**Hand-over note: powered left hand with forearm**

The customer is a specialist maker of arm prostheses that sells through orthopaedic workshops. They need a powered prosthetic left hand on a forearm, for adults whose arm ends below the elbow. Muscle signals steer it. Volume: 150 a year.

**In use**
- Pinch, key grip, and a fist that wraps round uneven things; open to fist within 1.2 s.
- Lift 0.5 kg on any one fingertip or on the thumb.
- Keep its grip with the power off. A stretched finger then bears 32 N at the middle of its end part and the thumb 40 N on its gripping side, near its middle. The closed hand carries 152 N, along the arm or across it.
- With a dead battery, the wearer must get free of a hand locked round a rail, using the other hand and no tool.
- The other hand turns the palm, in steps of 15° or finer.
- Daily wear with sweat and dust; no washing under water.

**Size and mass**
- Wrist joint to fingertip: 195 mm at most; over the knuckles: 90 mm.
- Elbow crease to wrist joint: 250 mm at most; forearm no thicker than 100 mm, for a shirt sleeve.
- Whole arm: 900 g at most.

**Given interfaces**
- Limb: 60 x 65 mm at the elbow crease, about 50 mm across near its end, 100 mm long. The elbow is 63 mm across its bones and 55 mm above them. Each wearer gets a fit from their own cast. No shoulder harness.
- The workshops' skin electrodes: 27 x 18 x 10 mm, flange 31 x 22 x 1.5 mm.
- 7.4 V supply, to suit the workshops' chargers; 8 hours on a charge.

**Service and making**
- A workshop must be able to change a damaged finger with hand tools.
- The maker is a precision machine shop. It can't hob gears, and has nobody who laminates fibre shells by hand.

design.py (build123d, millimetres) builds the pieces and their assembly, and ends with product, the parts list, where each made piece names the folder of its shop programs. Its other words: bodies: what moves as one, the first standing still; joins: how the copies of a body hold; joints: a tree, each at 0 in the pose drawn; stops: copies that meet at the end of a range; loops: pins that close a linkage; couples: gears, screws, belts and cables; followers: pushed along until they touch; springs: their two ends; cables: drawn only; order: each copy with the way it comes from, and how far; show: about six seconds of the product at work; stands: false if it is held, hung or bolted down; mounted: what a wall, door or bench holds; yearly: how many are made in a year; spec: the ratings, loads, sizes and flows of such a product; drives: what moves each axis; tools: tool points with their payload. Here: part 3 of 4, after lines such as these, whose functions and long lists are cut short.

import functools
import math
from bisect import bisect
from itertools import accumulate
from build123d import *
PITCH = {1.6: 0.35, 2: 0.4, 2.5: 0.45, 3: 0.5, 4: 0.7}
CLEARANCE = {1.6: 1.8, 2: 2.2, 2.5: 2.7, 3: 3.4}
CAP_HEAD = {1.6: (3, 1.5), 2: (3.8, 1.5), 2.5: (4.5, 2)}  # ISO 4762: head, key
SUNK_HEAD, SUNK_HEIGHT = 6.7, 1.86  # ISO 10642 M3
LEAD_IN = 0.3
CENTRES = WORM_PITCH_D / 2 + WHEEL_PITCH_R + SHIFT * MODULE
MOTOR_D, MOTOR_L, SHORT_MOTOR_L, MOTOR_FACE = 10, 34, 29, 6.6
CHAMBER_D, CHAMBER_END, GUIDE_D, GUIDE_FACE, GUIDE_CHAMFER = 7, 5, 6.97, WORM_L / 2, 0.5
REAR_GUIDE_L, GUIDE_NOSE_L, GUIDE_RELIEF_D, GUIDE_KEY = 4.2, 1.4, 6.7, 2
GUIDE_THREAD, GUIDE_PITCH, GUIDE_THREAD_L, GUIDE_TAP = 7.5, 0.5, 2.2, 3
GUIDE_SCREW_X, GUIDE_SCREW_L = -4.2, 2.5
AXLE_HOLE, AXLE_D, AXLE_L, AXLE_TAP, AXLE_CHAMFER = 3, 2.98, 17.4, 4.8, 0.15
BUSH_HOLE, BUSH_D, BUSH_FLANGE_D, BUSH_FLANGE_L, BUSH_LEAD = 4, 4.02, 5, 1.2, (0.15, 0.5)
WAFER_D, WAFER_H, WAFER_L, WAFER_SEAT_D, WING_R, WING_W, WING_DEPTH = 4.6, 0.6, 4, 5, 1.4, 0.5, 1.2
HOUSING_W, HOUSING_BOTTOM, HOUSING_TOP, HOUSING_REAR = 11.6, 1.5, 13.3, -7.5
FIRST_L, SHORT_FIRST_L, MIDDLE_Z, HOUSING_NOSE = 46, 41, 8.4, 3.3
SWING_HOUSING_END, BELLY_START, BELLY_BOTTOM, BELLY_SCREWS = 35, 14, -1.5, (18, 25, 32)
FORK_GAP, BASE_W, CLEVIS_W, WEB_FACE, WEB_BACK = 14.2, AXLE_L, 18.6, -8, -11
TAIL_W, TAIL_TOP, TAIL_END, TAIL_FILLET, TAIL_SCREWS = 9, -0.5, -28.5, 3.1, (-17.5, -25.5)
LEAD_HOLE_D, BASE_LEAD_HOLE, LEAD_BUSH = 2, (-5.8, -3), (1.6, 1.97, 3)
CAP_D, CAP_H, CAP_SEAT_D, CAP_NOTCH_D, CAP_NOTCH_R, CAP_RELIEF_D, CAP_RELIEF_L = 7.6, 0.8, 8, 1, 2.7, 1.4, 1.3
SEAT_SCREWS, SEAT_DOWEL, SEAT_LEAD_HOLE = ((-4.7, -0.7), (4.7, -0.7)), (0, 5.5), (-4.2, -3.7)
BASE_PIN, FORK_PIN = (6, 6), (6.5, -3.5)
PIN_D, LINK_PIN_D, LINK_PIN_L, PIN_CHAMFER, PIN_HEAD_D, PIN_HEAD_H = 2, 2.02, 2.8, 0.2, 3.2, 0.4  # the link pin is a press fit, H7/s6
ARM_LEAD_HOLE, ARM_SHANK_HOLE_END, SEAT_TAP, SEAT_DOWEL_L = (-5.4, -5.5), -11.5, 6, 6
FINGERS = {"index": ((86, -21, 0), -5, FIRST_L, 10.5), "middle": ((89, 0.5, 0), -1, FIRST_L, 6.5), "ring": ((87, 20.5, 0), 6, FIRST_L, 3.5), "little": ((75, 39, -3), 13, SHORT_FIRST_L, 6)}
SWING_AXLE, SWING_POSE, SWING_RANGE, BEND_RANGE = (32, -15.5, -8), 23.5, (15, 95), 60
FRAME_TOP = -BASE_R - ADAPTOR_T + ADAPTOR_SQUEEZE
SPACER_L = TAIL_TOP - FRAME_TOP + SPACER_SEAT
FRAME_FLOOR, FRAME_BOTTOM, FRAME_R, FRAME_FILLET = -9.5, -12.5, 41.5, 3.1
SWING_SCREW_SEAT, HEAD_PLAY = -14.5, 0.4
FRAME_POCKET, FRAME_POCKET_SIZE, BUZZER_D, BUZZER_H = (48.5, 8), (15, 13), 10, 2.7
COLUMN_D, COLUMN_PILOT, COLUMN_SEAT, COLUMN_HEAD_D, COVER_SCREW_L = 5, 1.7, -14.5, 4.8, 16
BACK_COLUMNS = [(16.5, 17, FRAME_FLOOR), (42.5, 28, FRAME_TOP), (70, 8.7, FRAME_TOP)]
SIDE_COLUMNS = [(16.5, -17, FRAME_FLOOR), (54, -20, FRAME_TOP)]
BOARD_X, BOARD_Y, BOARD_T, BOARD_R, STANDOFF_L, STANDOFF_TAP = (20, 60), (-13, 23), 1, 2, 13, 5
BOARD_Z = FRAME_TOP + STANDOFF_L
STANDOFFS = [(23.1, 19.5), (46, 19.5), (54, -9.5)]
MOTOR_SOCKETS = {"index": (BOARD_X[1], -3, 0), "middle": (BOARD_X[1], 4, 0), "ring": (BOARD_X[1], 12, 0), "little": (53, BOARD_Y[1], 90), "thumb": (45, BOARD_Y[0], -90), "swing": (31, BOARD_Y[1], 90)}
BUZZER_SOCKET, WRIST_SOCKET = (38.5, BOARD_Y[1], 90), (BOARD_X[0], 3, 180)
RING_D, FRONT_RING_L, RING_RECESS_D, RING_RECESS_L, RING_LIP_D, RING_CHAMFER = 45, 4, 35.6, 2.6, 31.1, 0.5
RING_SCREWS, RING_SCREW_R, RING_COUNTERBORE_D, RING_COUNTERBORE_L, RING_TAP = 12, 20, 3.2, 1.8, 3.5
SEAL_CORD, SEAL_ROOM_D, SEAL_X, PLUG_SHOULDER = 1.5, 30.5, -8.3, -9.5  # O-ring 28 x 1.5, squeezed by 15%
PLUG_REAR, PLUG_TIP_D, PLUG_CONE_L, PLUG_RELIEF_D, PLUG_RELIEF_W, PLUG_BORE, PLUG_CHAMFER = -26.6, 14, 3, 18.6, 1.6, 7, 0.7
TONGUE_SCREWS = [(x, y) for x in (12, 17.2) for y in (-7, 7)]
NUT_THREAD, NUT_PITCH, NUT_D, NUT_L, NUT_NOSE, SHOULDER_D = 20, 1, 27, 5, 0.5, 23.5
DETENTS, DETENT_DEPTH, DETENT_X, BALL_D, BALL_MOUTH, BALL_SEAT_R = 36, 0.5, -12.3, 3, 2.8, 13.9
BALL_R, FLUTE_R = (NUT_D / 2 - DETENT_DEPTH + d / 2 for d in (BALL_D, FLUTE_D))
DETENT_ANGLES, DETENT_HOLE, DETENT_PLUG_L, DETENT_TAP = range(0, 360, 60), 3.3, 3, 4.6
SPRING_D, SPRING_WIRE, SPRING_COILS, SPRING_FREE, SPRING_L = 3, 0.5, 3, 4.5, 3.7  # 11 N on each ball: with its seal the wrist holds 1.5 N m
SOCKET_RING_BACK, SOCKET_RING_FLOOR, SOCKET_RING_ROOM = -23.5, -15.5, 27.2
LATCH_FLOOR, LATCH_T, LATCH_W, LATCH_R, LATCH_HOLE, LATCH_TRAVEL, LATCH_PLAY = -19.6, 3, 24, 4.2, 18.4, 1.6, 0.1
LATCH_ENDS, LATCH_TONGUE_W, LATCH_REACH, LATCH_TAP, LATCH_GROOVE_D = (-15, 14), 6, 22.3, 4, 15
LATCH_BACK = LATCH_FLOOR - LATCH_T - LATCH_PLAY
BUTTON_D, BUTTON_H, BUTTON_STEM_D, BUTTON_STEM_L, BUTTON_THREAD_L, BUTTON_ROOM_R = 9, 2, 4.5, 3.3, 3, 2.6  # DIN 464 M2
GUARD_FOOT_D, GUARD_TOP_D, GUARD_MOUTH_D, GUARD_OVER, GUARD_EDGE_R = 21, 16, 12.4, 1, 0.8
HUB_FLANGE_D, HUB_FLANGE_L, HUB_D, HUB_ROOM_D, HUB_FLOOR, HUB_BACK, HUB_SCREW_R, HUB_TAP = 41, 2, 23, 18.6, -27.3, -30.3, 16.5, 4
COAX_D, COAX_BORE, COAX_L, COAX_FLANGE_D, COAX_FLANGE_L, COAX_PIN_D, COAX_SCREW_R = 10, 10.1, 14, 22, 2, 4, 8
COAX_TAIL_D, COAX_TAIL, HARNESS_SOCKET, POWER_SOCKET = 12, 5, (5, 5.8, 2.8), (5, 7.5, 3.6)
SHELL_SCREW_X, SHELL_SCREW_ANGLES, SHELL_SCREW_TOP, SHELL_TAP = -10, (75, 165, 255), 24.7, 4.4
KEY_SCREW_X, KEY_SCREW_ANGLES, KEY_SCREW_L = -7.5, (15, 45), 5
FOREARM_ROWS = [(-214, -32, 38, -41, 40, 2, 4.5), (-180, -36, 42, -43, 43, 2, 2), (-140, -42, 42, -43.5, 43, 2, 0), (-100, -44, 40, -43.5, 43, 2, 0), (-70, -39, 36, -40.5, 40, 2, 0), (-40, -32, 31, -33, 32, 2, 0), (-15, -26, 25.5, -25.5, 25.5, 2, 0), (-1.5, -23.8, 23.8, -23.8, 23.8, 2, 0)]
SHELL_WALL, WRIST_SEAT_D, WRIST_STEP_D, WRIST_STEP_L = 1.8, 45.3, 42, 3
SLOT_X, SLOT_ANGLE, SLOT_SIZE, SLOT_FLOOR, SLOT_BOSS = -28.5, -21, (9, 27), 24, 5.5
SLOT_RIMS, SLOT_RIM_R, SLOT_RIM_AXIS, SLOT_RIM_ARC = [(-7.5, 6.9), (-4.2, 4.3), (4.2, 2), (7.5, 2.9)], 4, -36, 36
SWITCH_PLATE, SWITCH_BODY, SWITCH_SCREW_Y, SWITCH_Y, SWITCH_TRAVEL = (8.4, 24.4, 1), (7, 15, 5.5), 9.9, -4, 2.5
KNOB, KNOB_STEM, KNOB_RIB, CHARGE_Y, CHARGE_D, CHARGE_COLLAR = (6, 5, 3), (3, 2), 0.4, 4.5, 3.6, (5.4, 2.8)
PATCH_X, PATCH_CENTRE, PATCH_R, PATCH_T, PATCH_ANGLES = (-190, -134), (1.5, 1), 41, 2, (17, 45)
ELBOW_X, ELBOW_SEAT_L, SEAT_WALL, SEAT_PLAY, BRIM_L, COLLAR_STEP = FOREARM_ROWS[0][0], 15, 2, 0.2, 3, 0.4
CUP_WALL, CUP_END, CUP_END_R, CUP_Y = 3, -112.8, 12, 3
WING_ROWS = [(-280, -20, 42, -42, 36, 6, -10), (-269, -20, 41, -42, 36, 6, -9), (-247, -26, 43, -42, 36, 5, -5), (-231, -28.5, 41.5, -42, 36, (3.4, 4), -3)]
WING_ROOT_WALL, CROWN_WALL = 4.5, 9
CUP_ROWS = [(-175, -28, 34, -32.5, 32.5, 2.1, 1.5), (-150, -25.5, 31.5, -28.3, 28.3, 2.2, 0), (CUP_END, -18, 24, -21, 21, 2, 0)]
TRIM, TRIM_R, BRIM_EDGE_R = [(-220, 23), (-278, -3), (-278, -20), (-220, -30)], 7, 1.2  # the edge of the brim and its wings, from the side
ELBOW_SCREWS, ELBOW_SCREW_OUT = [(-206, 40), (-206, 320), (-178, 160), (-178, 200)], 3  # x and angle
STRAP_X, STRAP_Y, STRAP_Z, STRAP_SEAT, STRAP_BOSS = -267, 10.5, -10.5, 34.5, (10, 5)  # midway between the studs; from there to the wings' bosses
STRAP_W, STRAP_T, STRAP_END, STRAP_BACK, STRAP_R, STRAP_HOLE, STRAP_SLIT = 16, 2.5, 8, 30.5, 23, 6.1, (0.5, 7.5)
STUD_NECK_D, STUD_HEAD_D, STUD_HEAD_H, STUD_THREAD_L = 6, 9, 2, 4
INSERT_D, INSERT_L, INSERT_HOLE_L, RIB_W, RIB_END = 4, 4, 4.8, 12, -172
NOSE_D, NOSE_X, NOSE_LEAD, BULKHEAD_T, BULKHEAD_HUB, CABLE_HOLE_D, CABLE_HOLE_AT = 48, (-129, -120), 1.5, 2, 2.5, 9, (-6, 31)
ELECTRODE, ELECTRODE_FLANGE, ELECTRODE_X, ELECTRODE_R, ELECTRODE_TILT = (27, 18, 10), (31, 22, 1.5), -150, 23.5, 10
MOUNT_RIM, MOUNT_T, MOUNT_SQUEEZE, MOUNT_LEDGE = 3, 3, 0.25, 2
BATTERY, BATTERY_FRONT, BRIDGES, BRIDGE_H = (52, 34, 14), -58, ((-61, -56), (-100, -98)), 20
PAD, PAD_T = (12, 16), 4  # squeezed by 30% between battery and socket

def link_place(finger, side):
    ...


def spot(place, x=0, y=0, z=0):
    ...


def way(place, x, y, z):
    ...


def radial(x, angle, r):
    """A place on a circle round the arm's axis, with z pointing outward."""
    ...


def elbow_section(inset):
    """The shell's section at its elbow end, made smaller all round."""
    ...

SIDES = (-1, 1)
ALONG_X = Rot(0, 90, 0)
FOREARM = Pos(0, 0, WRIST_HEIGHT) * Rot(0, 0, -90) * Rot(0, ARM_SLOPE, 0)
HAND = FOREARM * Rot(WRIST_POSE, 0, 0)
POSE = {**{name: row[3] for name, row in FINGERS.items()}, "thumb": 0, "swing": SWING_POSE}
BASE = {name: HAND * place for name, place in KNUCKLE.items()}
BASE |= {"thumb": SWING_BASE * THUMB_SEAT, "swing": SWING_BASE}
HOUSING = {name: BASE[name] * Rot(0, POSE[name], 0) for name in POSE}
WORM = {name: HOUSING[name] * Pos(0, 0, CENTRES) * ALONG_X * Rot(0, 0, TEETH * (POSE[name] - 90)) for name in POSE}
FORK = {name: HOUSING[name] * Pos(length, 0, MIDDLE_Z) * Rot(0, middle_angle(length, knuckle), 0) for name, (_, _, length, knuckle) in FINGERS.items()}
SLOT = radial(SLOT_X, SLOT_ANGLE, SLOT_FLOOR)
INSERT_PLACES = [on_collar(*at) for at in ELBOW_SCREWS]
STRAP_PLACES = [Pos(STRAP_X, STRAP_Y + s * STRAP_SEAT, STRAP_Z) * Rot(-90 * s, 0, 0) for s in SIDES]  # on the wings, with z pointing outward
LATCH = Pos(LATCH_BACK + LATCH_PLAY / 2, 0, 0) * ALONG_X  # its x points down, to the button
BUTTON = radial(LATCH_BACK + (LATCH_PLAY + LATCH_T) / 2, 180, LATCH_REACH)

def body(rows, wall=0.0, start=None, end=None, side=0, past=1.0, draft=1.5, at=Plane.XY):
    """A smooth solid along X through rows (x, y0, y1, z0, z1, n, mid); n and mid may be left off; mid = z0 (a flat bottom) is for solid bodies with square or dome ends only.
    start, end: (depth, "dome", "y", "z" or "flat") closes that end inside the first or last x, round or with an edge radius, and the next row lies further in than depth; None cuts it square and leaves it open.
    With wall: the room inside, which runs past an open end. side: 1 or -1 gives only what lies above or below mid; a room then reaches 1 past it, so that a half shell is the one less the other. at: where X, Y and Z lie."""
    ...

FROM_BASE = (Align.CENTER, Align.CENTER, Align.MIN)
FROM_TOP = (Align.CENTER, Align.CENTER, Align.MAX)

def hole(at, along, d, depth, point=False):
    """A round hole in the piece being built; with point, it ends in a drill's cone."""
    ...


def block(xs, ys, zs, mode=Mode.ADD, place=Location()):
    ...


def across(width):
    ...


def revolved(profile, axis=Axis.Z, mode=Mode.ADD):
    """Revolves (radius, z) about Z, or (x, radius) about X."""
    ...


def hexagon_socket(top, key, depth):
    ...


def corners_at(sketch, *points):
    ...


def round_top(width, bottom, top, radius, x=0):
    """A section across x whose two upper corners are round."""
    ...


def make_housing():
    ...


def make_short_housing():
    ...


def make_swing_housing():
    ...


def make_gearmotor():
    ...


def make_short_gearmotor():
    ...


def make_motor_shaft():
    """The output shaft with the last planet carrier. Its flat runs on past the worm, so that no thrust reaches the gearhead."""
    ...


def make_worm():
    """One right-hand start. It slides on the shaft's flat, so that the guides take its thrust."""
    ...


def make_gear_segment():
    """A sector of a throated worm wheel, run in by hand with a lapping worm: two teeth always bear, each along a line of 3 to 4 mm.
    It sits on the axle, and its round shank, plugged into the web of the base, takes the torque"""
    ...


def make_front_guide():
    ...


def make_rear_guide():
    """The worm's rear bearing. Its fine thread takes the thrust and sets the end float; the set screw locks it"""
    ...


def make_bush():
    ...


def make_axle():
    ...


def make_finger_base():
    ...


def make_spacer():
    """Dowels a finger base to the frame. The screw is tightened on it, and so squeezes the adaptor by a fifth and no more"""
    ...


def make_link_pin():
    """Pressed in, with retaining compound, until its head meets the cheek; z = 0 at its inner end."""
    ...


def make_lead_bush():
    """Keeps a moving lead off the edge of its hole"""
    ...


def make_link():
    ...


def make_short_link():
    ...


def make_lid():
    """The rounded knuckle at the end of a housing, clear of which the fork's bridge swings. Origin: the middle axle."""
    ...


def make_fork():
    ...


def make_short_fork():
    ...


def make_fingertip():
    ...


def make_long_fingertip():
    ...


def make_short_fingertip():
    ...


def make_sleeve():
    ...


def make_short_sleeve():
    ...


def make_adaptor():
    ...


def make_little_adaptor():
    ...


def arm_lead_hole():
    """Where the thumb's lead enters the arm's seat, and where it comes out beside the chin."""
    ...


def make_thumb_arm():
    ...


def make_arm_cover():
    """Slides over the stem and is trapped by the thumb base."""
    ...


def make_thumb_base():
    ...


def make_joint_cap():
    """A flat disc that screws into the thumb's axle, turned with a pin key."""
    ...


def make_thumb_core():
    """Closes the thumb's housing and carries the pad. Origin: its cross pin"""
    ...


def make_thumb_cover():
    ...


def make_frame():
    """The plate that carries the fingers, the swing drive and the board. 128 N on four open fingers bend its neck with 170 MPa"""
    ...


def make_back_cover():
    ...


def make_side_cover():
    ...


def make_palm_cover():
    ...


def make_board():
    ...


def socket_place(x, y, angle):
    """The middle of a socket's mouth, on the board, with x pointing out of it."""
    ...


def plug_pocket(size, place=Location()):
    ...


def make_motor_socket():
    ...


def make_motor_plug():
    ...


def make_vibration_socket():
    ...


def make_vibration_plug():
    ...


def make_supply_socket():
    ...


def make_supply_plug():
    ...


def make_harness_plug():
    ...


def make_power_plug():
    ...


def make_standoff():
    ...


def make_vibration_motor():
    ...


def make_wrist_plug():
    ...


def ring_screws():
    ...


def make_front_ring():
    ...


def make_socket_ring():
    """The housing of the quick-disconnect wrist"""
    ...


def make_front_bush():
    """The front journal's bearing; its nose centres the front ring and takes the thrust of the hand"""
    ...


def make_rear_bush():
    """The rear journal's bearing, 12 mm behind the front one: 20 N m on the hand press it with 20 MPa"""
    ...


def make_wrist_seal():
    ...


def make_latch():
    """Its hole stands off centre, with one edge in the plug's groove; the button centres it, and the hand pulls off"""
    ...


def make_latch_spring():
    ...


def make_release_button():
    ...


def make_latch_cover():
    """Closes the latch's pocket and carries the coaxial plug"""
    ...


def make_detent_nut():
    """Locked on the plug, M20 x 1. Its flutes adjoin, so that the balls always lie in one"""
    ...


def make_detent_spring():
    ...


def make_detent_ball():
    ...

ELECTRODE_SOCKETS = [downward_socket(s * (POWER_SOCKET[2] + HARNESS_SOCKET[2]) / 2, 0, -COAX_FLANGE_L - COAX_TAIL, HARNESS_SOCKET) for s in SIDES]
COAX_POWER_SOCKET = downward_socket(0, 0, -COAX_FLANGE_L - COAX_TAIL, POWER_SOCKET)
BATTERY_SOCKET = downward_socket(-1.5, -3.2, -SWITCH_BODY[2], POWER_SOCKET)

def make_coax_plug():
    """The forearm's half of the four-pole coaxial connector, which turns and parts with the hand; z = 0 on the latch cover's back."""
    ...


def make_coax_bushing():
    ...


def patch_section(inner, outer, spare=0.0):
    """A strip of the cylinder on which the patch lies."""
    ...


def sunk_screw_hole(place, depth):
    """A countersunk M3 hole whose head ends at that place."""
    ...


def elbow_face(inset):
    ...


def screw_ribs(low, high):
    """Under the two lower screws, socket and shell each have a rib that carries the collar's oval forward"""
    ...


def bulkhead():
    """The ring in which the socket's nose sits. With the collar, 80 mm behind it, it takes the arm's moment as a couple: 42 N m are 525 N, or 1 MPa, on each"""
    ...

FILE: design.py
def slot_rims():
    """Rounds both long rims of the slot over; the blends run out toward its ends."""
    with BuildPart() as blend:
        with BuildSketch(Plane.XZ):
            with BuildLine():
                RadiusArc(*SLOT_RIMS[:2], SLOT_RIM_R)
                Line(*SLOT_RIMS[1:3])
                RadiusArc(*SLOT_RIMS[2:], SLOT_RIM_R)
                Polyline(SLOT_RIMS[3], (SLOT_RIMS[3][0], 10), (SLOT_RIMS[0][0], 10), SLOT_RIMS[0])
            make_face()
        revolve(axis=(axis := Axis((0, 0, SLOT_RIM_AXIS), (1, 0, 0))), revolution_arc=SLOT_RIM_ARC)
    return blend.part.rotate(axis, -SLOT_RIM_ARC / 2)


def button_guard():
    """A rim that stands over the release button: an edge or a strap lies on it, and only a fingertip reaches in"""
    bore, top = (BUTTON_D + 1) / 2, BUTTON_STEM_L + BUTTON_H + GUARD_OVER
    with BuildPart() as guard:
        with BuildSketch(Plane.XZ) as half:
            Polygon((bore, 0), (GUARD_FOOT_D / 2, 0), (GUARD_TOP_D / 2, top), (GUARD_MOUTH_D / 2, top), (bore, BUTTON_STEM_L + 1), align=None)
            fillet(half.vertices().group_by(Axis.Y)[-1], GUARD_EDGE_R)
        revolve(axis=Axis.Z)
    return guard.part


def make_forearm_shell():
    length, width, height = BATTERY
    with BuildPart() as room:
        add(body(FOREARM_ROWS, SHELL_WALL, draft=0))
        block((ELBOW_X + ELBOW_SEAT_L, SOCKET_RING_BACK - WRIST_STEP_L), across(120), across(120), Mode.INTERSECT)
        # Two bridges that cradle the battery, and the backing of slot, patch and button
        for xs in BRIDGES:
            block(xs, across(120), across(BRIDGE_H), Mode.SUBTRACT)
        block(across(SLOT_SIZE[0] + 4), across(SLOT_SIZE[1] + 4), (-SLOT_BOSS, 20), Mode.SUBTRACT, SLOT)
        extrude(patch_section(PATCH_R - SHELL_WALL, PATCH_R + 6, 2), amount=PATCH_X[1] - PATCH_X[0] + 4, mode=Mode.SUBTRACT)
        hole(spot(BUTTON), way(BUTTON, 0, 0, 1), GUARD_TOP_D, 10)
        add(bulkhead(), mode=Mode.SUBTRACT)
        add(screw_ribs(-2, 12), mode=Mode.SUBTRACT)
    with BuildPart() as shell:
        add(body(FOREARM_ROWS, draft=0))
        add(button_guard().moved(BUTTON))
        add(room.part, mode=Mode.SUBTRACT)
        hole((0, 0, 0), (-1, 0, 0), WRIST_SEAT_D, -SOCKET_RING_BACK)
        hole((0, 0, 0), (-1, 0, 0), WRIST_STEP_D, WRIST_STEP_L - SOCKET_RING_BACK)
        extrude(elbow_face(SEAT_WALL), amount=RIB_END + 1 - ELBOW_X, dir=(1, 0, 0), mode=Mode.SUBTRACT)
        block((BATTERY_FRONT - length, BATTERY_FRONT), across(width + 0.6), across(height + 0.6), Mode.SUBTRACT)
        block((BATTERY_FRONT - 1, BRIDGES[0][1]), across(width - 8), across(height + 0.6), Mode.SUBTRACT)
        for d, floor in ((BUTTON_STEM_D + 0.6, -1), (BUTTON_D + 1, BUTTON_STEM_L - LATCH_TRAVEL - 0.2)):  # on the underside
            hole(spot(BUTTON, 0, 0, floor), way(BUTTON, 0, 0, 1), d, 10)
        with BuildSketch(Plane(SLOT)):
            RectangleRounded(*SLOT_SIZE, 1)
        extrude(amount=20, mode=Mode.SUBTRACT)
        add(slot_rims().moved(SLOT), mode=Mode.SUBTRACT)
        block(across(SWITCH_BODY[0] + 0.5), across(SWITCH_BODY[1] + 0.5), (-SLOT_BOSS - 1, 0), Mode.SUBTRACT, SLOT)
        for s in SIDES:
            hole(spot(SLOT, 0, s * SWITCH_SCREW_Y), way(SLOT, 0, 0, -1), COLUMN_PILOT, SLOT_BOSS + 1)
        extrude(patch_section(PATCH_R, PATCH_R + 6, 0.3), amount=PATCH_X[1] - PATCH_X[0] + 0.6, mode=Mode.SUBTRACT)
        for angle in SHELL_SCREW_ANGLES:
            sunk_screw_hole(radial(SHELL_SCREW_X, angle, SHELL_SCREW_TOP), 5)
        for place in INSERT_PLACES:
            sunk_screw_hole(place * Pos(0, 0, ELBOW_SCREW_OUT), 5)
        for angle in KEY_SCREW_ANGLES:
            place = radial(KEY_SCREW_X, angle, WRIST_STEP_D / 2)
            hole(spot(place), way(place, 0, 0, 1), CLEARANCE[3], 10)
    return shell.part


def make_patch():
    with BuildPart() as patch:
        extrude(patch_section(PATCH_R, PATCH_R + PATCH_T), amount=PATCH_X[1] - PATCH_X[0])
    return patch.part


ELECTRODE_PLACES = [Pos(0, CUP_Y, 0) * radial(ELECTRODE_X, angle, ELECTRODE_R) * Rot(0, ELECTRODE_TILT, 0) for angle in (0, 180)]
MOUNT_SIZE = [v + 2 * MOUNT_RIM for v in ELECTRODE[:2]]


def socket_collar():
    """The oval collar that sits in the shell, with its two ribs"""
    with BuildPart() as collar:
        block((ELBOW_X, ELBOW_X + ELBOW_SEAT_L), across(120), across(120))
        add(screw_ribs(-15, 2))
        extrude(elbow_face(SEAT_WALL + SEAT_PLAY), amount=RIB_END - ELBOW_X, dir=(1, 0, 0), mode=Mode.INTERSECT)
    return collar.part


def socket_rows():
    """The rows of the socket's outside, and those from which its room is set in: the wall is thicker over the limb, where it holds two inserts, and at the root of the wings."""
    collar = lambda inset: [(x, *elbow_section(SEAT_WALL + SEAT_PLAY + inset)) for x in (ELBOW_X - BRIM_L, ELBOW_X + ELBOW_SEAT_L)]
    thicker = lambda row, wall: (row[0], row[1] + wall - CUP_WALL, row[2] - wall + CUP_WALL, row[3], row[4] - CROWN_WALL + CUP_WALL, *row[5:])
    inside = [thicker(row, WING_ROOT_WALL if row is WING_ROWS[-1] else CUP_WALL) for row in WING_ROWS + collar(0)]
    return WING_ROWS + collar(COLLAR_STEP) + CUP_ROWS, inside + CUP_ROWS


def make_inner_socket():
    """The oval cup for the wearer's limb. Two flat, tapered wings hang the arm from the elbow: each springs 4 mm over its condyle, with 27 N and 1% of strain. A strap behind the elbow keeps them from opening under a pull."""
    ledge, brim, behind = ELECTRODE_FLANGE[2] + MOUNT_T, TRIM[0][0], WING_ROWS[0][0] - 5
    outside, inside = socket_rows()
    with BuildPart() as cup:
        add(body(outside, end=(CUP_END_R, "flat"), draft=0))
        extrude(elbow_face(0), amount=BRIM_L, dir=(-1, 0, 0))
        add(socket_collar())
        for place in ELECTRODE_PLACES:
            block(*[across(v + 2 * MOUNT_LEDGE) for v in MOUNT_SIZE], (-2, ledge + MOUNT_LEDGE), place=place)
        with Locations(Pos(NOSE_X[1], CUP_Y, 0) * ALONG_X):
            Cylinder(NOSE_D / 2, NOSE_X[1] - ELECTRODE_X, align=FROM_TOP)
        add(body(inside, CUP_WALL, end=(CUP_END_R, "flat"), draft=0), mode=Mode.SUBTRACT)
        with BuildSketch(Plane.XZ) as trim:
            Polygon((behind, 60), (brim, 60), *TRIM, (brim, -60), (behind, -60), align=None)
            fillet(corners_at(trim, *TRIM), TRIM_R)
        extrude(amount=60, both=True, mode=Mode.SUBTRACT)
        fillet([e for e in cup.edges() if e.bounding_box().max.X < brim + 0.1 and e.geom_type != GeomType.LINE], BRIM_EDGE_R)
        for place in ELECTRODE_PLACES:
            block(*[across(v) for v in MOUNT_SIZE], (-8, ledge), Mode.SUBTRACT, place)
            block(*[across(v + 1) for v in ELECTRODE[:2]], (0, 20), Mode.SUBTRACT, place)
        with Locations(*STRAP_PLACES):
            Cylinder(STRAP_BOSS[0] / 2, STRAP_BOSS[1], align=FROM_TOP)
        for place in INSERT_PLACES + STRAP_PLACES:  # blind, with 1.8 mm of nylon toward the skin
            hole(spot(place, 0, 0, 1), way(place, 0, 0, -1), INSERT_D, INSERT_HOLE_L + 1)
    return cup.part


def make_elbow_strap():
    """As worn, from stud to stud behind the elbow; z = 0 at the studs, and points away from the arm. Each slit lies on the side of its hole that the pull leaves free"""
    half = STRAP_SEAT + STRAP_T
    with BuildPart() as strap:
        extrude(round_top(2 * half, -STRAP_END, STRAP_BACK + STRAP_T, STRAP_R + STRAP_T), amount=STRAP_W / 2, both=True)
        extrude(round_top(2 * STRAP_SEAT, -2 * STRAP_END, STRAP_BACK, STRAP_R), amount=STRAP_W, both=True, mode=Mode.SUBTRACT)
        hole((0, -half, 0), (0, 1, 0), STRAP_HOLE, 2 * half)
        block(across(STRAP_SLIT[0]), across(2 * half + 2), (0, STRAP_SLIT[1]), Mode.SUBTRACT)
    return strap.part


def make_strap_stud():
    """The strap's slit is pulled over its head; z = 0 on the wing's boss, where its shoulder sits"""
    neck, head, top = STUD_NECK_D / 2, STUD_HEAD_D / 2, STRAP_T + STUD_HEAD_H
    with BuildPart() as stud:
        revolved([(0, -STUD_THREAD_L), (1.2, -STUD_THREAD_L), (1.5, LEAD_IN - STUD_THREAD_L), (1.5, 0), (neck, 0), (neck, STRAP_T), (head, STRAP_T), (head, top - 1), (head - 1, top), (0, top)])
        hexagon_socket(top, 2, 1.5)
    return stud.part


def make_electrode_mount():
    """A silicone cushion between the electrode's flange and the socket's ledge, which presses the electrode on the skin"""
    with BuildPart() as mount:
        with BuildSketch():
            RectangleRounded(*[v + 2 * MOUNT_SQUEEZE for v in MOUNT_SIZE], 1)
            RectangleRounded(*[v - 2 * MOUNT_SQUEEZE for v in ELECTRODE[:2]], 2, mode=Mode.SUBTRACT)
        extrude(amount=MOUNT_T)
    return mount.part


def make_electrode():
    with BuildPart() as electrode:
        with BuildSketch():
            RectangleRounded(*ELECTRODE[:2], 2)
        extrude(amount=ELECTRODE[2] - 0.5)
        with BuildSketch():
            RectangleRounded(*ELECTRODE_FLANGE[:2], 3)
        extrude(amount=ELECTRODE_FLANGE[2])
        with GridLocations(ELECTRODE[0] / 3, 0, 3, 1):
            Box(5, 12, 0.5, align=FROM_TOP)
    return electrode.part

def make_battery():
    with BuildPart() as battery:
        Box(*BATTERY, align=(Align.MAX, Align.CENTER, Align.CENTER))
        fillet(battery.edges().filter_by(Axis.X), 2)
    return battery.part


def make_battery_pad():
    with BuildPart() as pad:
        with BuildSketch():
            RectangleRounded(*PAD, 2)
        extrude(amount=PAD_T)
    return pad.part


def make_switch_unit():
    top, stem = SWITCH_PLATE[2], KNOB_STEM[0]
    with BuildPart() as unit:
        Box(*SWITCH_PLATE, align=FROM_BASE)
        fillet(unit.edges().filter_by(Axis.Z), 1)
        Box(*SWITCH_BODY, align=FROM_TOP)
        with Locations((0, CHARGE_Y, top)):
            Cylinder(CHARGE_COLLAR[0] / 2, CHARGE_COLLAR[1], align=FROM_BASE)
        hole((0, CHARGE_Y, top + CHARGE_COLLAR[1]), (0, 0, -1), CHARGE_D, 7)
        block(across(stem + 0.1), (SWITCH_Y - stem / 2, SWITCH_Y + stem / 2 + SWITCH_TRAVEL), (top - KNOB_STEM[1] - 0.05, top), Mode.SUBTRACT)
        plug_pocket(POWER_SOCKET, BATTERY_SOCKET)
        for s in SIDES:
            hole((0, s * SWITCH_SCREW_Y, 0), (0, 0, 1), 2.4, top)
    return unit.part


def make_switch_slider():
    """A ribbed knob that ends just under the rims of the slot, where a fingertip moves it; z = 0 on the switch's plate."""
    with BuildPart() as slider:
        Box(KNOB_STEM[0], KNOB_STEM[0], KNOB_STEM[1], align=FROM_TOP)
        Box(*KNOB, align=FROM_BASE)
        with Locations((0, 0, KNOB[2])), GridLocations(0, KNOB[1] / 4, 1, 3):
            Box(KNOB[0], KNOB_RIB, KNOB_RIB, align=FROM_TOP, mode=Mode.SUBTRACT)
    return slider.part


# ---- Standard parts

def make_cap_screw(d, length):
    head, key = CAP_HEAD[d]
    with BuildPart() as screw:
        revolved([(0, -length), (0.38 * d, -length), (d / 2, 0.12 * d - length), (d / 2, 0), (head / 2, 0), (head / 2, 0.9 * d), (head / 2 - 0.08 * d, d), (0, d)])
        hexagon_socket(d, key, 0.55 * d)
    return screw.part


def make_set_screw(d, length):
    with BuildPart() as screw:
        revolved([(0, -length), (0.38 * d, -length), (d / 2, 0.12 * d - length), (d / 2, 0), (0, 0)])
        hexagon_socket(0, d / 2, 0.39 * length)
    return screw.part


def make_sunk_screw(length):
    with BuildPart() as screw:
        revolved([(0, -length), (1.2, -length), (1.5, 0.3 - length), (1.5, -SUNK_HEIGHT), (SUNK_HEAD / 2, 0), (0, 0)])
        hexagon_socket(0, 2, 1.3)
    return screw.part


def make_wafer_screw():
    with BuildPart() as screw:
        revolved([(0, -WAFER_L), (0.75, -WAFER_L), (1, 0.25 - WAFER_L), (1, 0), (WAFER_D / 2, 0), (WAFER_D / 2, WAFER_H - 0.15), (WAFER_D / 2 - 0.2, WAFER_H), (0, WAFER_H)])
        with BuildPart(mode=Mode.SUBTRACT):
            with Locations((0, 0, WAFER_H)):
                Cone(0.3, WING_R, WING_DEPTH, align=FROM_TOP)
            with BuildSketch(Plane.XY.offset(WAFER_H)), PolarLocations(WING_R / 2, 3):
                Rectangle(WING_R + WING_W, WING_W)
            extrude(amount=-WING_DEPTH, mode=Mode.INTERSECT)
    return screw.part


def make_tapping_screw(length):
    with BuildPart() as screw:
        revolved([(0, -length), (0.2, -length), (1.1, 1.76 - length), (1.1, 0), (2.1, 0), (2.1, 1.06), (1.4, 1.8), (0, 1.8)])
        with Locations((0, 0, 1.8)), PolarLocations(0, 2, angular_range=180):
            Box(2.2, 0.5, 1, align=FROM_TOP, mode=Mode.SUBTRACT)
    return screw.part


def make_dowel(d, length):
    with BuildPart() as dowel:
        Cylinder(d / 2, length, align=FROM_BASE)
        chamfer(dowel.edges().filter_by(GeomType.CIRCLE), 0.1 * d)
    return dowel.part


def make_insert():
    with BuildPart() as insert:
        Cylinder(INSERT_D / 2, INSERT_L, align=FROM_TOP)
        Hole(1.5)
    return insert.part


# ---- Assembly

DRIVES = list(POSE)
LONG_DRIVES, SHORT_DRIVES, LARGE_FINGERS = ("index", "middle", "ring", "thumb"), ("little", "swing"), ("index", "middle", "ring")
FLIPPED = Rot(180, 0, 0)


def sideways(place, x, y, z):
    """A place beside a joint, with z pointing outward along the axle."""
    return place * Pos(x, y, z) * Rot(-math.copysign(90, y), 0, 0)


def on_shaft(drive, x):
    return HOUSING[drive] * Pos(x, 0, CENTRES) * ALONG_X


def at_middle(drive):
    return HOUSING[drive] * Pos(SHORT_FIRST_L if drive == "little" else FIRST_L, 0, MIDDLE_Z)


COAX = FOREARM * Pos(HUB_BACK, 0, 0) * ALONG_X
HARNESS_PLACES, POWER_PLACES = [COAX * place for place in ELECTRODE_SOCKETS], [COAX * COAX_POWER_SOCKET, FOREARM * SLOT * BATTERY_SOCKET]
LATCH_SPRING = FOREARM * LATCH * Pos(LATCH_ENDS[0] - LATCH_TRAVEL, 0, LATCH_T / 2) * ALONG_X
ARM_WAY = arm_lead_hole()[1] - arm_lead_hole()[0]
LEAD_BUSH_PLACES = [*[BASE[f] * Pos(WEB_BACK, *BASE_LEAD_HOLE) * ALONG_X for f in FINGERS], BASE["thumb"] * Pos(WEB_BACK, *SEAT_LEAD_HOLE) * ALONG_X,
                    BASE["swing"] * Location(Plane(arm_lead_hole()[1], z_dir=ARM_WAY)) * Pos(0, 0, 0.5 - LEAD_BUSH[2])]


if __name__ == "__main__":
    housing, gearmotor_long, gearmotor_short, shaft, worm, gear = make_housing(), make_gearmotor(), make_short_gearmotor(), make_motor_shaft(), make_worm(), make_gear_segment()
    front_guide, rear_guide, guide_screw, bush, axle, wafer = make_front_guide(), make_rear_guide(), make_set_screw(2, GUIDE_SCREW_L), make_bush(), make_axle(), make_wafer_screw()
    finger_base, link, short_link, pin, lid, large_fork = make_finger_base(), make_link(), make_short_link(), make_link_pin(), make_lid(), make_fork()
    large_sleeve, large_tip, cap, standoff, motor_socket, motor_plug_piece = make_sleeve(), make_fingertip(), make_joint_cap(), make_standoff(), make_motor_socket(), make_motor_plug()
    screw_m2x5, screw_m2x8, screw_m2_5x10, ring_screw = (make_cap_screw(*size) for size in ((2, 5), (2, 8), (2.5, 10), (1.6, 5)))
    cover_screw, switch_screw, sunk_screw, insert = make_tapping_screw(COVER_SCREW_L), make_tapping_screw(6.5), make_sunk_screw(6), make_insert()
    ball, spring, detent_screw, key_screw, electrode, mount = make_detent_ball(), make_detent_spring(), make_set_screw(4, DETENT_PLUG_L), make_set_screw(3, KEY_SCREW_L), make_electrode(), make_electrode_mount()
    lead_bush, harness_plug, power_plug, spacer, strap_stud = make_lead_bush(), make_harness_plug(), make_power_plug(), make_spacer(), make_strap_stud()
    assembly = Compound(children=[
        FOREARM * make_forearm_shell(),  # Forearm shell-1
        FOREARM * make_patch(),  # Patch-1
        FOREARM * make_inner_socket(),  # Inner socket-1
        *[FOREARM * place * insert for place in INSERT_PLACES + STRAP_PLACES],  # Insert
        *[FOREARM * place * Pos(0, 0, ELBOW_SCREW_OUT) * sunk_screw for place in INSERT_PLACES],  # Elbow screw
        *[FOREARM * place * Pos(0, 0, ELECTRODE_FLANGE[2]) * mount for place in ELECTRODE_PLACES],  # Electrode mount
        *[FOREARM * place * electrode for place in ELECTRODE_PLACES],  # Electrode
        FOREARM * Pos(STRAP_X, STRAP_Y, STRAP_Z) * FLIPPED * make_elbow_strap(),  # Elbow strap-1
        *[FOREARM * place * strap_stud for place in STRAP_PLACES],  # Strap stud
        FOREARM * Pos(BATTERY_FRONT, 0, 0) * make_battery(),  # Battery-1
        FOREARM * Pos(BATTERY_FRONT - BATTERY[0], CUP_Y, 0) * Rot(0, -90, 0) * make_battery_pad(),  # Battery pad-1
        FOREARM * SLOT * make_switch_unit(),  # Switch unit-1
        FOREARM * SLOT * Pos(0, SWITCH_Y, SWITCH_PLATE[2]) * make_switch_slider(),  # Switch slider-1
        *[FOREARM * SLOT * Pos(0, s * SWITCH_SCREW_Y, SWITCH_PLATE[2]) * switch_screw for s in SIDES],  # Switch screw
        FOREARM * make_socket_ring(),  # Socket ring-1
        FOREARM * make_front_ring(),  # Front ring-1
        *[FOREARM * Pos(at) * Pos(-RING_COUNTERBORE_L, 0, 0) * ALONG_X * ring_screw for at in ring_screws()],  # Ring screw
        *[FOREARM * radial(SHELL_SCREW_X, a, SHELL_SCREW_TOP) * sunk_screw for a in SHELL_SCREW_ANGLES],  # Shell screw
        *[FOREARM * radial(KEY_SCREW_X, a, RING_D / 2 - SHELL_TAP + 1 + KEY_SCREW_L) * key_screw for a in KEY_SCREW_ANGLES],  # Key screw
        FOREARM * make_front_bush(),  # Front bush-1
        FOREARM * make_rear_bush(),  # Rear bush-1
        FOREARM * Pos(SEAL_X, 0, 0) * ALONG_X * make_wrist_seal(),  # Wrist seal-1
        FOREARM * LATCH * make_latch(),  # Latch-1
        LATCH_SPRING * make_latch_spring(),  # Latch spring-1
        FOREARM * BUTTON * make_release_button(),  # Release button-1
        FOREARM * make_latch_cover(),  # Latch cover-1
        *[FOREARM * Pos(LATCH_BACK - HUB_FLANGE_L, s * HUB_SCREW_R, 0) * Rot(0, -90, 0) * screw_m2x5 for s in SIDES],  # Latch screw
        *[FOREARM * radial(DETENT_X, a, BALL_R) * ball for a in DETENT_ANGLES],  # Detent ball
        *[FOREARM * radial(DETENT_X, a, BALL_R + BALL_D / 2 - 0.3) * spring for a in DETENT_ANGLES],  # Detent spring
        *[FOREARM * radial(DETENT_X, a, BALL_R + BALL_D / 2 - 0.3 + SPRING_L + DETENT_PLUG_L) * detent_screw for a in DETENT_ANGLES],  # Detent screw
        HAND * Pos(PLUG_SHOULDER, 0, 0) * ALONG_X * make_detent_nut(),  # Detent nut-1
        COAX * make_coax_plug(),  # Coax plug-1
        *[place * harness_plug for place in HARNESS_PLACES],  # Harness plug
        *[place * power_plug for place in POWER_PLACES],  # Power plug
        HAND * Pos(PLUG_REAR, 0, 0) * ALONG_X * make_coax_bushing(),  # Coax bushing-1
        *[FOREARM * Pos(HUB_BACK - COAX_FLANGE_L, s * COAX_SCREW_R, 0) * Rot(0, -90, 0) * screw_m2x5 for s in SIDES],  # Coax screw
        HAND * make_wrist_plug(),  # Wrist plug-1
        HAND * make_frame(),  # Frame-1
        *[HAND * Pos(x, y, FRAME_BOTTOM) * FLIPPED * screw_m2_5x10 for x, y in TONGUE_SCREWS],  # Frame screw
        HAND * Pos(0, 0, FRAME_TOP) * make_adaptor(),  # Adaptor-1
        BASE["little"] * Pos(0, 0, FRAME_TOP) * make_little_adaptor(),  # Little adaptor-1
        *[HAND * Pos(x, y, FRAME_TOP) * standoff for x, y in STANDOFFS],  # Standoff
        HAND * Pos(0, 0, BOARD_Z) * make_board(),  # Controller board-1
        *[HAND * Pos(x, y, BOARD_Z + BOARD_T) * screw_m2x5 for x, y in STANDOFFS],  # Board screw
        *[socket_place(*at) * motor_socket for at in MOTOR_SOCKETS.values()],  # Motor socket
        *[socket_place(*at) * motor_plug_piece for at in MOTOR_SOCKETS.values()],  # Motor plug
        socket_place(*BUZZER_SOCKET) * make_vibration_socket(),  # Vibration socket-1
        socket_place(*BUZZER_SOCKET) * make_vibration_plug(),  # Vibration plug-1
        socket_place(*WRIST_SOCKET) * make_supply_socket(),  # Supply socket-1
        socket_place(*WRIST_SOCKET) * make_supply_plug(),  # Supply plug-1
        HAND * Pos(*FRAME_POCKET, FRAME_FLOOR) * make_vibration_motor(),  # Vibration motor-1
        HAND * make_back_cover(),  # Back cover-1
        HAND * make_side_cover(),  # Side cover-1
        HAND * make_palm_cover(),  # Palm cover-1
        *[HAND * Pos(x, y, COLUMN_SEAT) * FLIPPED * cover_screw for x, y, _ in BACK_COLUMNS + SIDE_COLUMNS],  # Cover screw
        *[HOUSING[d] * housing for d in LONG_DRIVES],  # Housing
        HOUSING["little"] * make_short_housing(),  # Short housing-1
        HOUSING["swing"] * make_swing_housing(),  # Swing housing-1
        *[HAND * Pos(SWING_AXLE[0], SWING_AXLE[1] + x, SWING_SCREW_SEAT) * FLIPPED * screw_m2x8 for x in BELLY_SCREWS],  # Swing screw
        *[on_shaft(d, MOTOR_FACE) * gearmotor_long for d in LONG_DRIVES],  # Gearmotor
        *[WORM[d] * shaft for d in LONG_DRIVES],  # Motor shaft
        *[on_shaft(d, MOTOR_FACE) * gearmotor_short for d in SHORT_DRIVES],  # Short gearmotor
        *[WORM[d] * shaft for d in SHORT_DRIVES],  # Short motor shaft
        *[WORM[d] * worm for d in DRIVES],  # Worm
        *[on_shaft(d, GUIDE_FACE) * front_guide for d in DRIVES],  # Front guide
        *[on_shaft(d, -GUIDE_FACE) * FLIPPED * rear_guide for d in DRIVES],  # Rear guide
        *[HOUSING[d] * Pos(GUIDE_SCREW_X, 0, CENTRES + GUIDE_D / 2 + GUIDE_SCREW_L) * guide_screw for d in DRIVES],  # Guide screw
        *[BASE[d] * Rot(90, 0, 0) * gear for d in DRIVES],  # Gear segment
        *[place * Rot(90, 0, 0) * axle for place in [*BASE.values(), *FORK.values()]],  # Axle
        *[sideways(place, 0, s * HOUSING_W / 2, 0) * FLIPPED * bush for place in [*HOUSING.values(), *map(at_middle, FINGERS)] for s in SIDES],  # Bush
        *[sideways(place, 0, s * AXLE_L / 2, 0) * wafer for place in [*map(BASE.get, FINGERS), *FORK.values(), BASE["swing"]] for s in SIDES],  # Axle screw
        *[BASE[f] * finger_base for f in FINGERS],  # Finger base
        *[BASE[f] * Pos(x, 0, TAIL_TOP - SPACER_L) * spacer for f in FINGERS for x in TAIL_SCREWS],  # Spacer
        *[BASE[f] * Pos(x, 0, TAIL_TOP) * screw_m2_5x10 for f in FINGERS for x in TAIL_SCREWS],  # Finger screw
        *[link_place(f, s) * link for f in LARGE_FINGERS for s in SIDES],  # Spring link
        *[link_place("little", s) * short_link for s in SIDES],  # Short spring link
        *[sideways(places[f], x, s * (BASE_W / 2 - LINK_PIN_L), z) * pin for places, (x, z) in ((BASE, BASE_PIN), (FORK, FORK_PIN)) for f in FINGERS for s in SIDES],  # Link pin
        *[place * lead_bush for place in LEAD_BUSH_PLACES],  # Lead bush
        *[at_middle(f) * lid for f in FINGERS],  # Lid
        *[HOUSING[f] * large_sleeve for f in LARGE_FINGERS],  # Sleeve
        HOUSING["little"] * make_short_sleeve(),  # Short sleeve-1
        *[FORK[f] * large_fork for f in LARGE_FINGERS],  # Fork
        FORK["little"] * make_short_fork(),  # Short fork-1
        *[FORK[f] * large_tip for f in ("index", "ring")],  # Fingertip
        FORK["middle"] * make_long_fingertip(),  # Long fingertip-1
        FORK["little"] * make_short_fingertip(),  # Short fingertip-1
        BASE["swing"] * make_thumb_arm(),  # Thumb arm-1
        BASE["swing"] * make_arm_cover(),  # Arm cover-1
        BASE["thumb"] * make_thumb_base(),  # Thumb base-1
        *[BASE["thumb"] * Pos(WEB_FACE, y, z) * ALONG_X * screw_m2x8 for y, z in SEAT_SCREWS],  # Thumb screw
        BASE["thumb"] * Pos(WEB_FACE - 0.5 - SEAT_DOWEL_L, *SEAT_DOWEL) * ALONG_X * make_dowel(PIN_D, SEAT_DOWEL_L),  # Seat dowel-1
        *[sideways(BASE["thumb"], 0, s * AXLE_L / 2, 0) * cap for s in SIDES],  # Joint cap
        at_middle("thumb") * make_thumb_core(),  # Thumb core-1
        at_middle("thumb") * Rot(90, 0, 0) * Pos(0, 0, -6) * make_dowel(BUSH_HOLE, 12),  # Core pin-1
        HOUSING["thumb"] * make_thumb_cover(),  # Thumb cover-1
    ])


# ---- Product

def made(name, material, finish, **more):
    return name, {"folder": name.lower().replace(" ", "_"), "material": material, "finish": finish, **more}


def bought(name, what, **more):
    return name, {"bought": what, **more}


def thread(male, d, pitch, start, end):
    return {"male": male, "d": d, "pitch": pitch, "from": start, "to": end}


def numbered(name, *numbers):
    return [f"{name}-{n}" for n in numbers]


def pair(name, n):
    return numbered(name, 2 * n - 1, 2 * n)


ALLOY, STAINLESS, HARDENED, BRONZE = "aluminium 7075-T6", "stainless steel 303", "stainless steel 420", "phosphor bronze"
MATT, SATIN, GLOSS, NYLON, RUBBER, BRIGHT = "#45465a anodised", "#313248 anodised", "#23222e anodised", "#50516a plastic", "#494a60 rubber", "stainless steel"
GEARMOTOR, SHORT_GEARMOTOR = (f"geared DC motor 10 x {length} mm, 7.4 V 3 W {rpm} rpm, {ratio}:1" for length, rpm, ratio in ((MOTOR_L, 23500, 72), (SHORT_MOTOR_L, 32000, 115)))
SWITCH = "slide switch with switching charging socket, 8.4 V 8 A"

PIECES = dict([
    made("Forearm shell", "PA12", "#55556f plastic"), made("Patch", "felt", "#38344a fabric"), made("Inner socket", "PA12", "#55556f plastic"),
    made("Electrode mount", "silicone", RUBBER), made("Battery pad", "foam", "black foam"),
    made("Socket ring", "aluminium 6061-T6", GLOSS), made("Front ring", "aluminium 6061-T6", GLOSS),
    made("Wrist plug", ALLOY, GLOSS, threads=[thread(True, NUT_THREAD, NUT_PITCH, [PLUG_SHOULDER - NUT_L, 0, 0], [PLUG_SHOULDER - PLUG_RELIEF_W, 0, 0])]),
    made("Detent nut", HARDENED, BRIGHT, threads=[thread(False, NUT_THREAD, NUT_PITCH, [0, 0, 0], [0, 0, -NUT_L])]), made("Detent spring", "spring steel", "steel"),
    made("Front bush", BRONZE, "bronze"), made("Rear bush", BRONZE, "bronze"), made("Latch", "stainless steel 304", BRIGHT), made("Latch spring", "spring steel", "steel"), made("Latch cover", "aluminium 6061-T6", GLOSS),
    made("Frame", ALLOY, GLOSS), made("Adaptor", "rubber NBR", "black rubber"), made("Little adaptor", "rubber NBR", "black rubber"), made("Controller board", "FR4", "black"),
    made("Back cover", "PA12", NYLON), made("Side cover", "PA12", NYLON), made("Palm cover", "PA12", NYLON),
    *[made(name, ALLOY, MATT, threads=[thread(False, GUIDE_THREAD, GUIDE_PITCH, [HOUSING_REAR, 0, CENTRES], [HOUSING_REAR + GUIDE_TAP, 0, CENTRES])]) for name in ("Housing", "Short housing", "Swing housing")],
    # A grip at 0.85 N m puts 200 N on the mesh, and 32 N on an open finger (2.8 N m) 660 N. Two teeth share it, the one taking two thirds at most.
    # Their flanks are pressed with 800 MPa in a grip and 1400 MPa under the 32 N; their roots then bear 730 MPa, against a yield of 1400 MPa at 54 HRC.
    # The worm is nickel-plated and greased, so that steel on steel does not gall.
    made("Gear segment", HARDENED, BRIGHT), made("Worm", HARDENED, "nickel"), made("Link pin", HARDENED, "blackened steel"), made("Spacer", STAINLESS, BRIGHT), made("Front guide", BRONZE, "bronze"),
    made("Rear guide", BRONZE, "bronze", threads=[thread(True, GUIDE_THREAD, GUIDE_PITCH, [0, 0, REAR_GUIDE_L], [0, 0, REAR_GUIDE_L - GUIDE_THREAD_L])]),
    made("Axle", HARDENED, BRIGHT, threads=[thread(False, 2, PITCH[2], [0, 0, s * AXLE_L / 2], [0, 0, s * (AXLE_L / 2 - AXLE_TAP)]) for s in SIDES]), made("Bush", BRONZE, "bronze"),
    made("Finger base", ALLOY, GLOSS), made("Spring link", "stainless spring steel 301", BRIGHT), made("Short spring link", "stainless spring steel 301", BRIGHT),
    made("Lid", "PA12", "#45465a plastic"), made("Sleeve", "silicone", RUBBER), made("Short sleeve", "silicone", RUBBER), made("Fork", ALLOY, SATIN), made("Short fork", ALLOY, SATIN),
    made("Fingertip", "silicone", RUBBER), made("Long fingertip", "silicone", RUBBER), made("Short fingertip", "silicone", RUBBER),
    made("Thumb arm", ALLOY, GLOSS), made("Arm cover", "PA12", "#45465a plastic"), made("Thumb base", ALLOY, SATIN), made("Thumb core", "PA12", "white plastic"), made("Thumb cover", "silicone", RUBBER),
    made("Joint cap", STAINLESS, "blackened steel", threads=[thread(True, 2, PITCH[2], [0, 0, -CAP_RELIEF_L], [0, 0, -WAFER_L])]),
    made("Strap stud", STAINLESS, "blackened steel", threads=[thread(True, 3, PITCH[3], [0, 0, 0], [0, 0, -STUD_THREAD_L])]),
    bought("Gearmotor", GEARMOTOR, finish="steel", material="steel", grams=14), bought("Motor shaft", GEARMOTOR, finish="steel", material="steel", grams=0.4),
    bought("Short gearmotor", SHORT_GEARMOTOR, finish="steel", material="steel", grams=11.5), bought("Short motor shaft", SHORT_GEARMOTOR, finish="steel", material="steel", grams=0.4),
    bought("Battery", "lithium polymer battery 2S 7.4 V 1300 mAh 8 A with protection circuit, fuse and thermistor", finish="blue plastic", material="plastic", grams=54),
    bought("Electrode", "active myoelectric skin electrode 27 x 18 x 10 with flange, 5 to 19 V", finish="grey plastic", material="plastic", grams=4.4),
    bought("Switch unit", SWITCH, finish="light grey plastic", material="plastic", grams=3), bought("Switch slider", SWITCH, finish="light grey plastic", material="plastic", grams=0.1),
    bought("Coax plug", "coaxial wrist plug (slip ring), four-pole, 8.4 V 8 A, with fused electrode sockets", finish="black plastic", material="plastic", grams=4),
    bought("Coax bushing", "coaxial wrist bushing (slip ring), four-pole, 8.4 V 8 A", finish="brass", material="brass", grams=3),
    bought("Release button", "knurled thumb screw DIN 464 M2 x 3", finish="blackened steel", material="steel", grams=1.4, threads=[thread(True, 2, PITCH[2], [0, 0, 0], [0, 0, -BUTTON_THREAD_L])]),
    bought("Vibration motor", "coin vibration motor 10 x 2.7, 3 V 70 mA", finish="steel", material="steel", grams=1),
    bought("Motor socket", "JST SH socket SM02B-SRSS-TB, 2-way, 1 A", finish="white plastic", material="plastic", grams=0.1), bought("Motor plug", "JST SH plug SHR-02V-S-B, keyed, 1 A", finish="white plastic", material="plastic", grams=0.1),
    bought("Vibration socket", "JST SH socket SM03B-SRSS-TB, 3-way, 1 A", finish="white plastic", material="plastic", grams=0.1), bought("Vibration plug", "JST SH plug SHR-03V-S-B, keyed, 1 A", finish="white plastic", material="plastic", grams=0.1),
    bought("Supply socket", "Molex Pico-Lock socket 504050-0691, 6-way, 3 A a contact", finish="black plastic", material="plastic", grams=0.2), bought("Supply plug", "Molex Pico-Lock plug 504051-0601, keyed, 3 A a contact", finish="black plastic", material="plastic", grams=0.2),
    bought("Harness plug", "keyed flat plug, 3-way, 1 A", finish="black plastic", material="plastic", grams=0.1), bought("Power plug", "keyed power plug, 3-way, 8 A", finish="red plastic", material="plastic", grams=0.2),
    bought("Lead bush", "polyolefin sleeving 1.6 x 2", finish="black plastic", material="plastic", grams=0.01),
    bought("Elbow strap", "polyester webbing 16 x 2.5, coated with polyurethane", finish="black plastic", material="plastic", grams=6),
    bought("Standoff", "hexagon standoff M2 x 13, male and female", finish=GLOSS, material="aluminium", grams=0.4, threads=[thread(True, 2, PITCH[2], [0, 0, 0], [0, 0, -4]), thread(False, 2, PITCH[2], [0, 0, STANDOFF_L], [0, 0, STANDOFF_L - 6])]),
    bought("Axle screw", "wafer head screw M2 x 4, three-wing recess, stainless", finish=BRIGHT, material="stainless steel", grams=0.16, threads=[thread(True, 2, PITCH[2], [0, 0, 0], [0, 0, -WAFER_L])]),
    bought("Wrist seal", "ORING 28x1.5"), bought("Detent ball", "BALL 3"), bought("Insert", "INSERT M3x4"),
    bought("Ring screw", "ISO4762 M1.6x5", finish="blackened steel"), bought("Key screw", "ISO4026 M3x5", finish="blackened steel"),
    *[bought(name, what, finish=BRIGHT) for name, what in {
        "Elbow screw": "ISO10642 M3x6", "Shell screw": "ISO10642 M3x6", "Switch screw": "TAPPING 2.2x6.5", "Cover screw": "TAPPING 2.2x16", "Detent screw": "ISO4026 M4x3", "Guide screw": "ISO4026 M2x2.5",
        "Coax screw": "ISO4762 M2x5", "Latch screw": "ISO4762 M2x5", "Frame screw": "ISO4762 M2.5x10", "Finger screw": "ISO4762 M2.5x10", "Board screw": "ISO4762 M2x5", "Swing screw": "ISO4762 M2x8", "Thumb screw": "ISO4762 M2x8",
        "Seat dowel": "ISO2338 2x6", "Core pin": "ISO2338 4x12"}.items()],
])

# The copies that make up each digit
N = {d: k + 1 for k, d in enumerate(DRIVES)}
TUBE = dict(zip(DRIVES, [*numbered("Housing", 1, 2, 3), "Short housing-1", "Housing-4", "Swing housing-1"]))
MOTOR = dict(zip(DRIVES, [*numbered("Gearmotor", 1, 2, 3), "Short gearmotor-1", "Gearmotor-4", "Short gearmotor-2"]))
SHAFT = dict(zip(DRIVES, [*numbered("Motor shaft", 1, 2, 3), "Short motor shaft-1", "Motor shaft-4", "Short motor shaft-2"]))
CLEVIS = dict(zip(DRIVES, [*numbered("Finger base", 1, 2, 3, 4), "Thumb base-1", "Thumb arm-1"]))
AXLE_ENDS = {**{f: pair("Axle screw", N[f]) for f in FINGERS}, "thumb": pair("Joint cap", 1), "swing": pair("Axle screw", 9)}
LINKS = {**{f: pair("Spring link", N[f]) for f in LARGE_FINGERS}, "little": pair("Short spring link", 1)}
SLEEVE = dict(zip(FINGERS, [*numbered("Sleeve", 1, 2, 3), "Short sleeve-1"]))
FORKS = dict(zip(FINGERS, [*numbered("Fork", 1, 2, 3), "Short fork-1"]))
TIP = dict(zip(FINGERS, ["Fingertip-1", "Long fingertip-1", "Fingertip-2", "Short fingertip-1"]))
JOINT = {**{f: f"{f} knuckle" for f in FINGERS}, "thumb": "thumb bend", "swing": "thumb swing"}
CARRIER = {**{f: f for f in FINGERS}, "thumb": "thumb", "swing": "hand"}


def with_housing(d):
    return [TUBE[d], MOTOR[d], *[f"{name}-{N[d]}" for name in ("Front guide", "Rear guide", "Guide screw")], *pair("Bush", N[d])]


def with_base(d):
    return [CLEVIS[d], f"Gear segment-{N[d]}", f"Axle-{N[d]}", *AXLE_ENDS[d], f"Lead bush-{N[d]}"]


DETENT_NUMBERS = range(1, len(DETENT_ANGLES) + 1)
BOARD_SOCKETS, BOARD_PLUGS = ([*numbered(f"Motor {kind}", *N.values()), f"Vibration {kind}-1", f"Supply {kind}-1"] for kind in ("socket", "plug"))
BODIES = {"forearm": ["Forearm shell-1"], "switch": ["Switch slider-1"], "latch": ["Latch-1", "Release button-1"], **{f"detent {k}": [f"Detent ball-{k}"] for k in DETENT_NUMBERS},
          "hand": ["Frame-1", "Wrist plug-1", "Detent nut-1", "Coax bushing-1", "Adaptor-1", "Little adaptor-1", "Controller board-1", "Supply socket-1", "Supply plug-1", "Vibration socket-1", "Vibration plug-1", "Vibration motor-1",
                   "Back cover-1", "Side cover-1", "Palm cover-1", *with_housing("swing"), *[c for f in FINGERS for c in with_base(f) + pair("Link pin", N[f])],
                   *[f"{name}-{k + 1}" for name, count in {"Frame screw": 4, "Standoff": 3, "Board screw": 3, "Motor socket": 6, "Motor plug": 6, "Cover screw": 5, "Swing screw": 3, "Spacer": 8, "Finger screw": 8}.items() for k in range(count)]],
          "thumb arm": [*with_base("swing"), *with_base("thumb"), "Arm cover-1", "Seat dowel-1", *pair("Thumb screw", 1)],
          "thumb": [*with_housing("thumb"), "Thumb core-1", "Core pin-1", "Thumb cover-1"],
          **{f: [*with_housing(f), f"Lid-{N[f]}", SLEEVE[f], *pair("Bush", 6 + N[f])] for f in FINGERS},
          **{f"{f} tip": [FORKS[f], TIP[f], f"Axle-{6 + N[f]}", *pair("Axle screw", 4 + N[f]), *pair("Link pin", 4 + N[f])] for f in FINGERS},
          **{f"{f} link {k + 1}": [copy] for f in FINGERS for k, copy in enumerate(LINKS[f])},
          **{f"{d} worm": [f"Worm-{N[d]}", SHAFT[d]] for d in DRIVES}}

# Every metal thread, the detent nut's too, is set with removable thread locker. Worms, detents and the wrist's bushes are greased.
# A gear segment is held by its axle and its shank, 9.5 mm apart: 2.8 N m are 300 N on each, 30 MPa in the web and 260 MPa in the shank. The retaining compound on the shank only fills its 0.02 of play.
JOINS = [*[join for d in DRIVES for join in ([MOTOR[d], TUBE[d], "glue"], *[[f"{name}-{N[d]}", CLEVIS[d], "glue"] for name in ("Gear segment", "Lead bush")], *[[c, TUBE[d], "press"] for c in pair("Bush", N[d])])],
         *[join for f in FINGERS for join in ([TIP[f], FORKS[f], "snap"], *[[c, TUBE[f], "press"] for c in pair("Bush", 6 + N[f])],
                                              *[[c, CLEVIS[f], "press"] for c in pair("Link pin", N[f])], *[[c, FORKS[f], "press"] for c in pair("Link pin", 4 + N[f])])],
         *[[SLEEVE[f], TUBE[f], "press"] for f in FINGERS], ["Thumb cover-1", TUBE["thumb"], "press"],  # the silicone is stretched on
         ["Thumb cover-1", "Thumb core-1", "snap"],
         ["Core pin-1", TUBE["thumb"], "press"], ["Seat dowel-1", "Thumb arm-1", "press"],  # m6 in H7, tapped in with retaining compound
         *[[c, "Controller board-1", "solder"] for c in BOARD_SOCKETS],
         # Plugs hold by their contacts and latches
         *[[plug, socket, "press"] for plug, socket in zip(BOARD_PLUGS, BOARD_SOCKETS)],
         *[[c, "Coax plug-1", "press"] for c in (*pair("Harness plug", 1), "Power plug-1")], ["Power plug-2", "Switch unit-1", "press"],
         ["Front bush-1", "Socket ring-1", "press"], ["Rear bush-1", "Socket ring-1", "press"],
         ["Vibration motor-1", "Frame-1", "glue"], ["Coax bushing-1", "Wrist plug-1", "glue"], ["Patch-1", "Forearm shell-1", "glue"], ["Battery pad-1", "Battery-1", "glue"],
         *[[c, "Inner socket-1", "press"] for c in numbered("Insert", 1, 2, 3, 4, 5, 6)],  # knurled and melted in
         *[["Elbow strap-1", c, "snap"] for c in pair("Strap stud", 1)],
         *[join for k in (1, 2) for join in ([f"Electrode mount-{k}", "Inner socket-1", "press"], [f"Electrode-{k}", f"Electrode mount-{k}", "press"])]]


def hinge(name, on, moves, place, axis, at=(0, 0, 0), **more):
    return {"name": name, "type": "hinge", "on": on, "moves": moves, "at": spot(place, *at), "axis": way(place, *axis), **more}


DETENT_PLACES = [FOREARM * radial(DETENT_X, a, BALL_R) for a in DETENT_ANGLES]
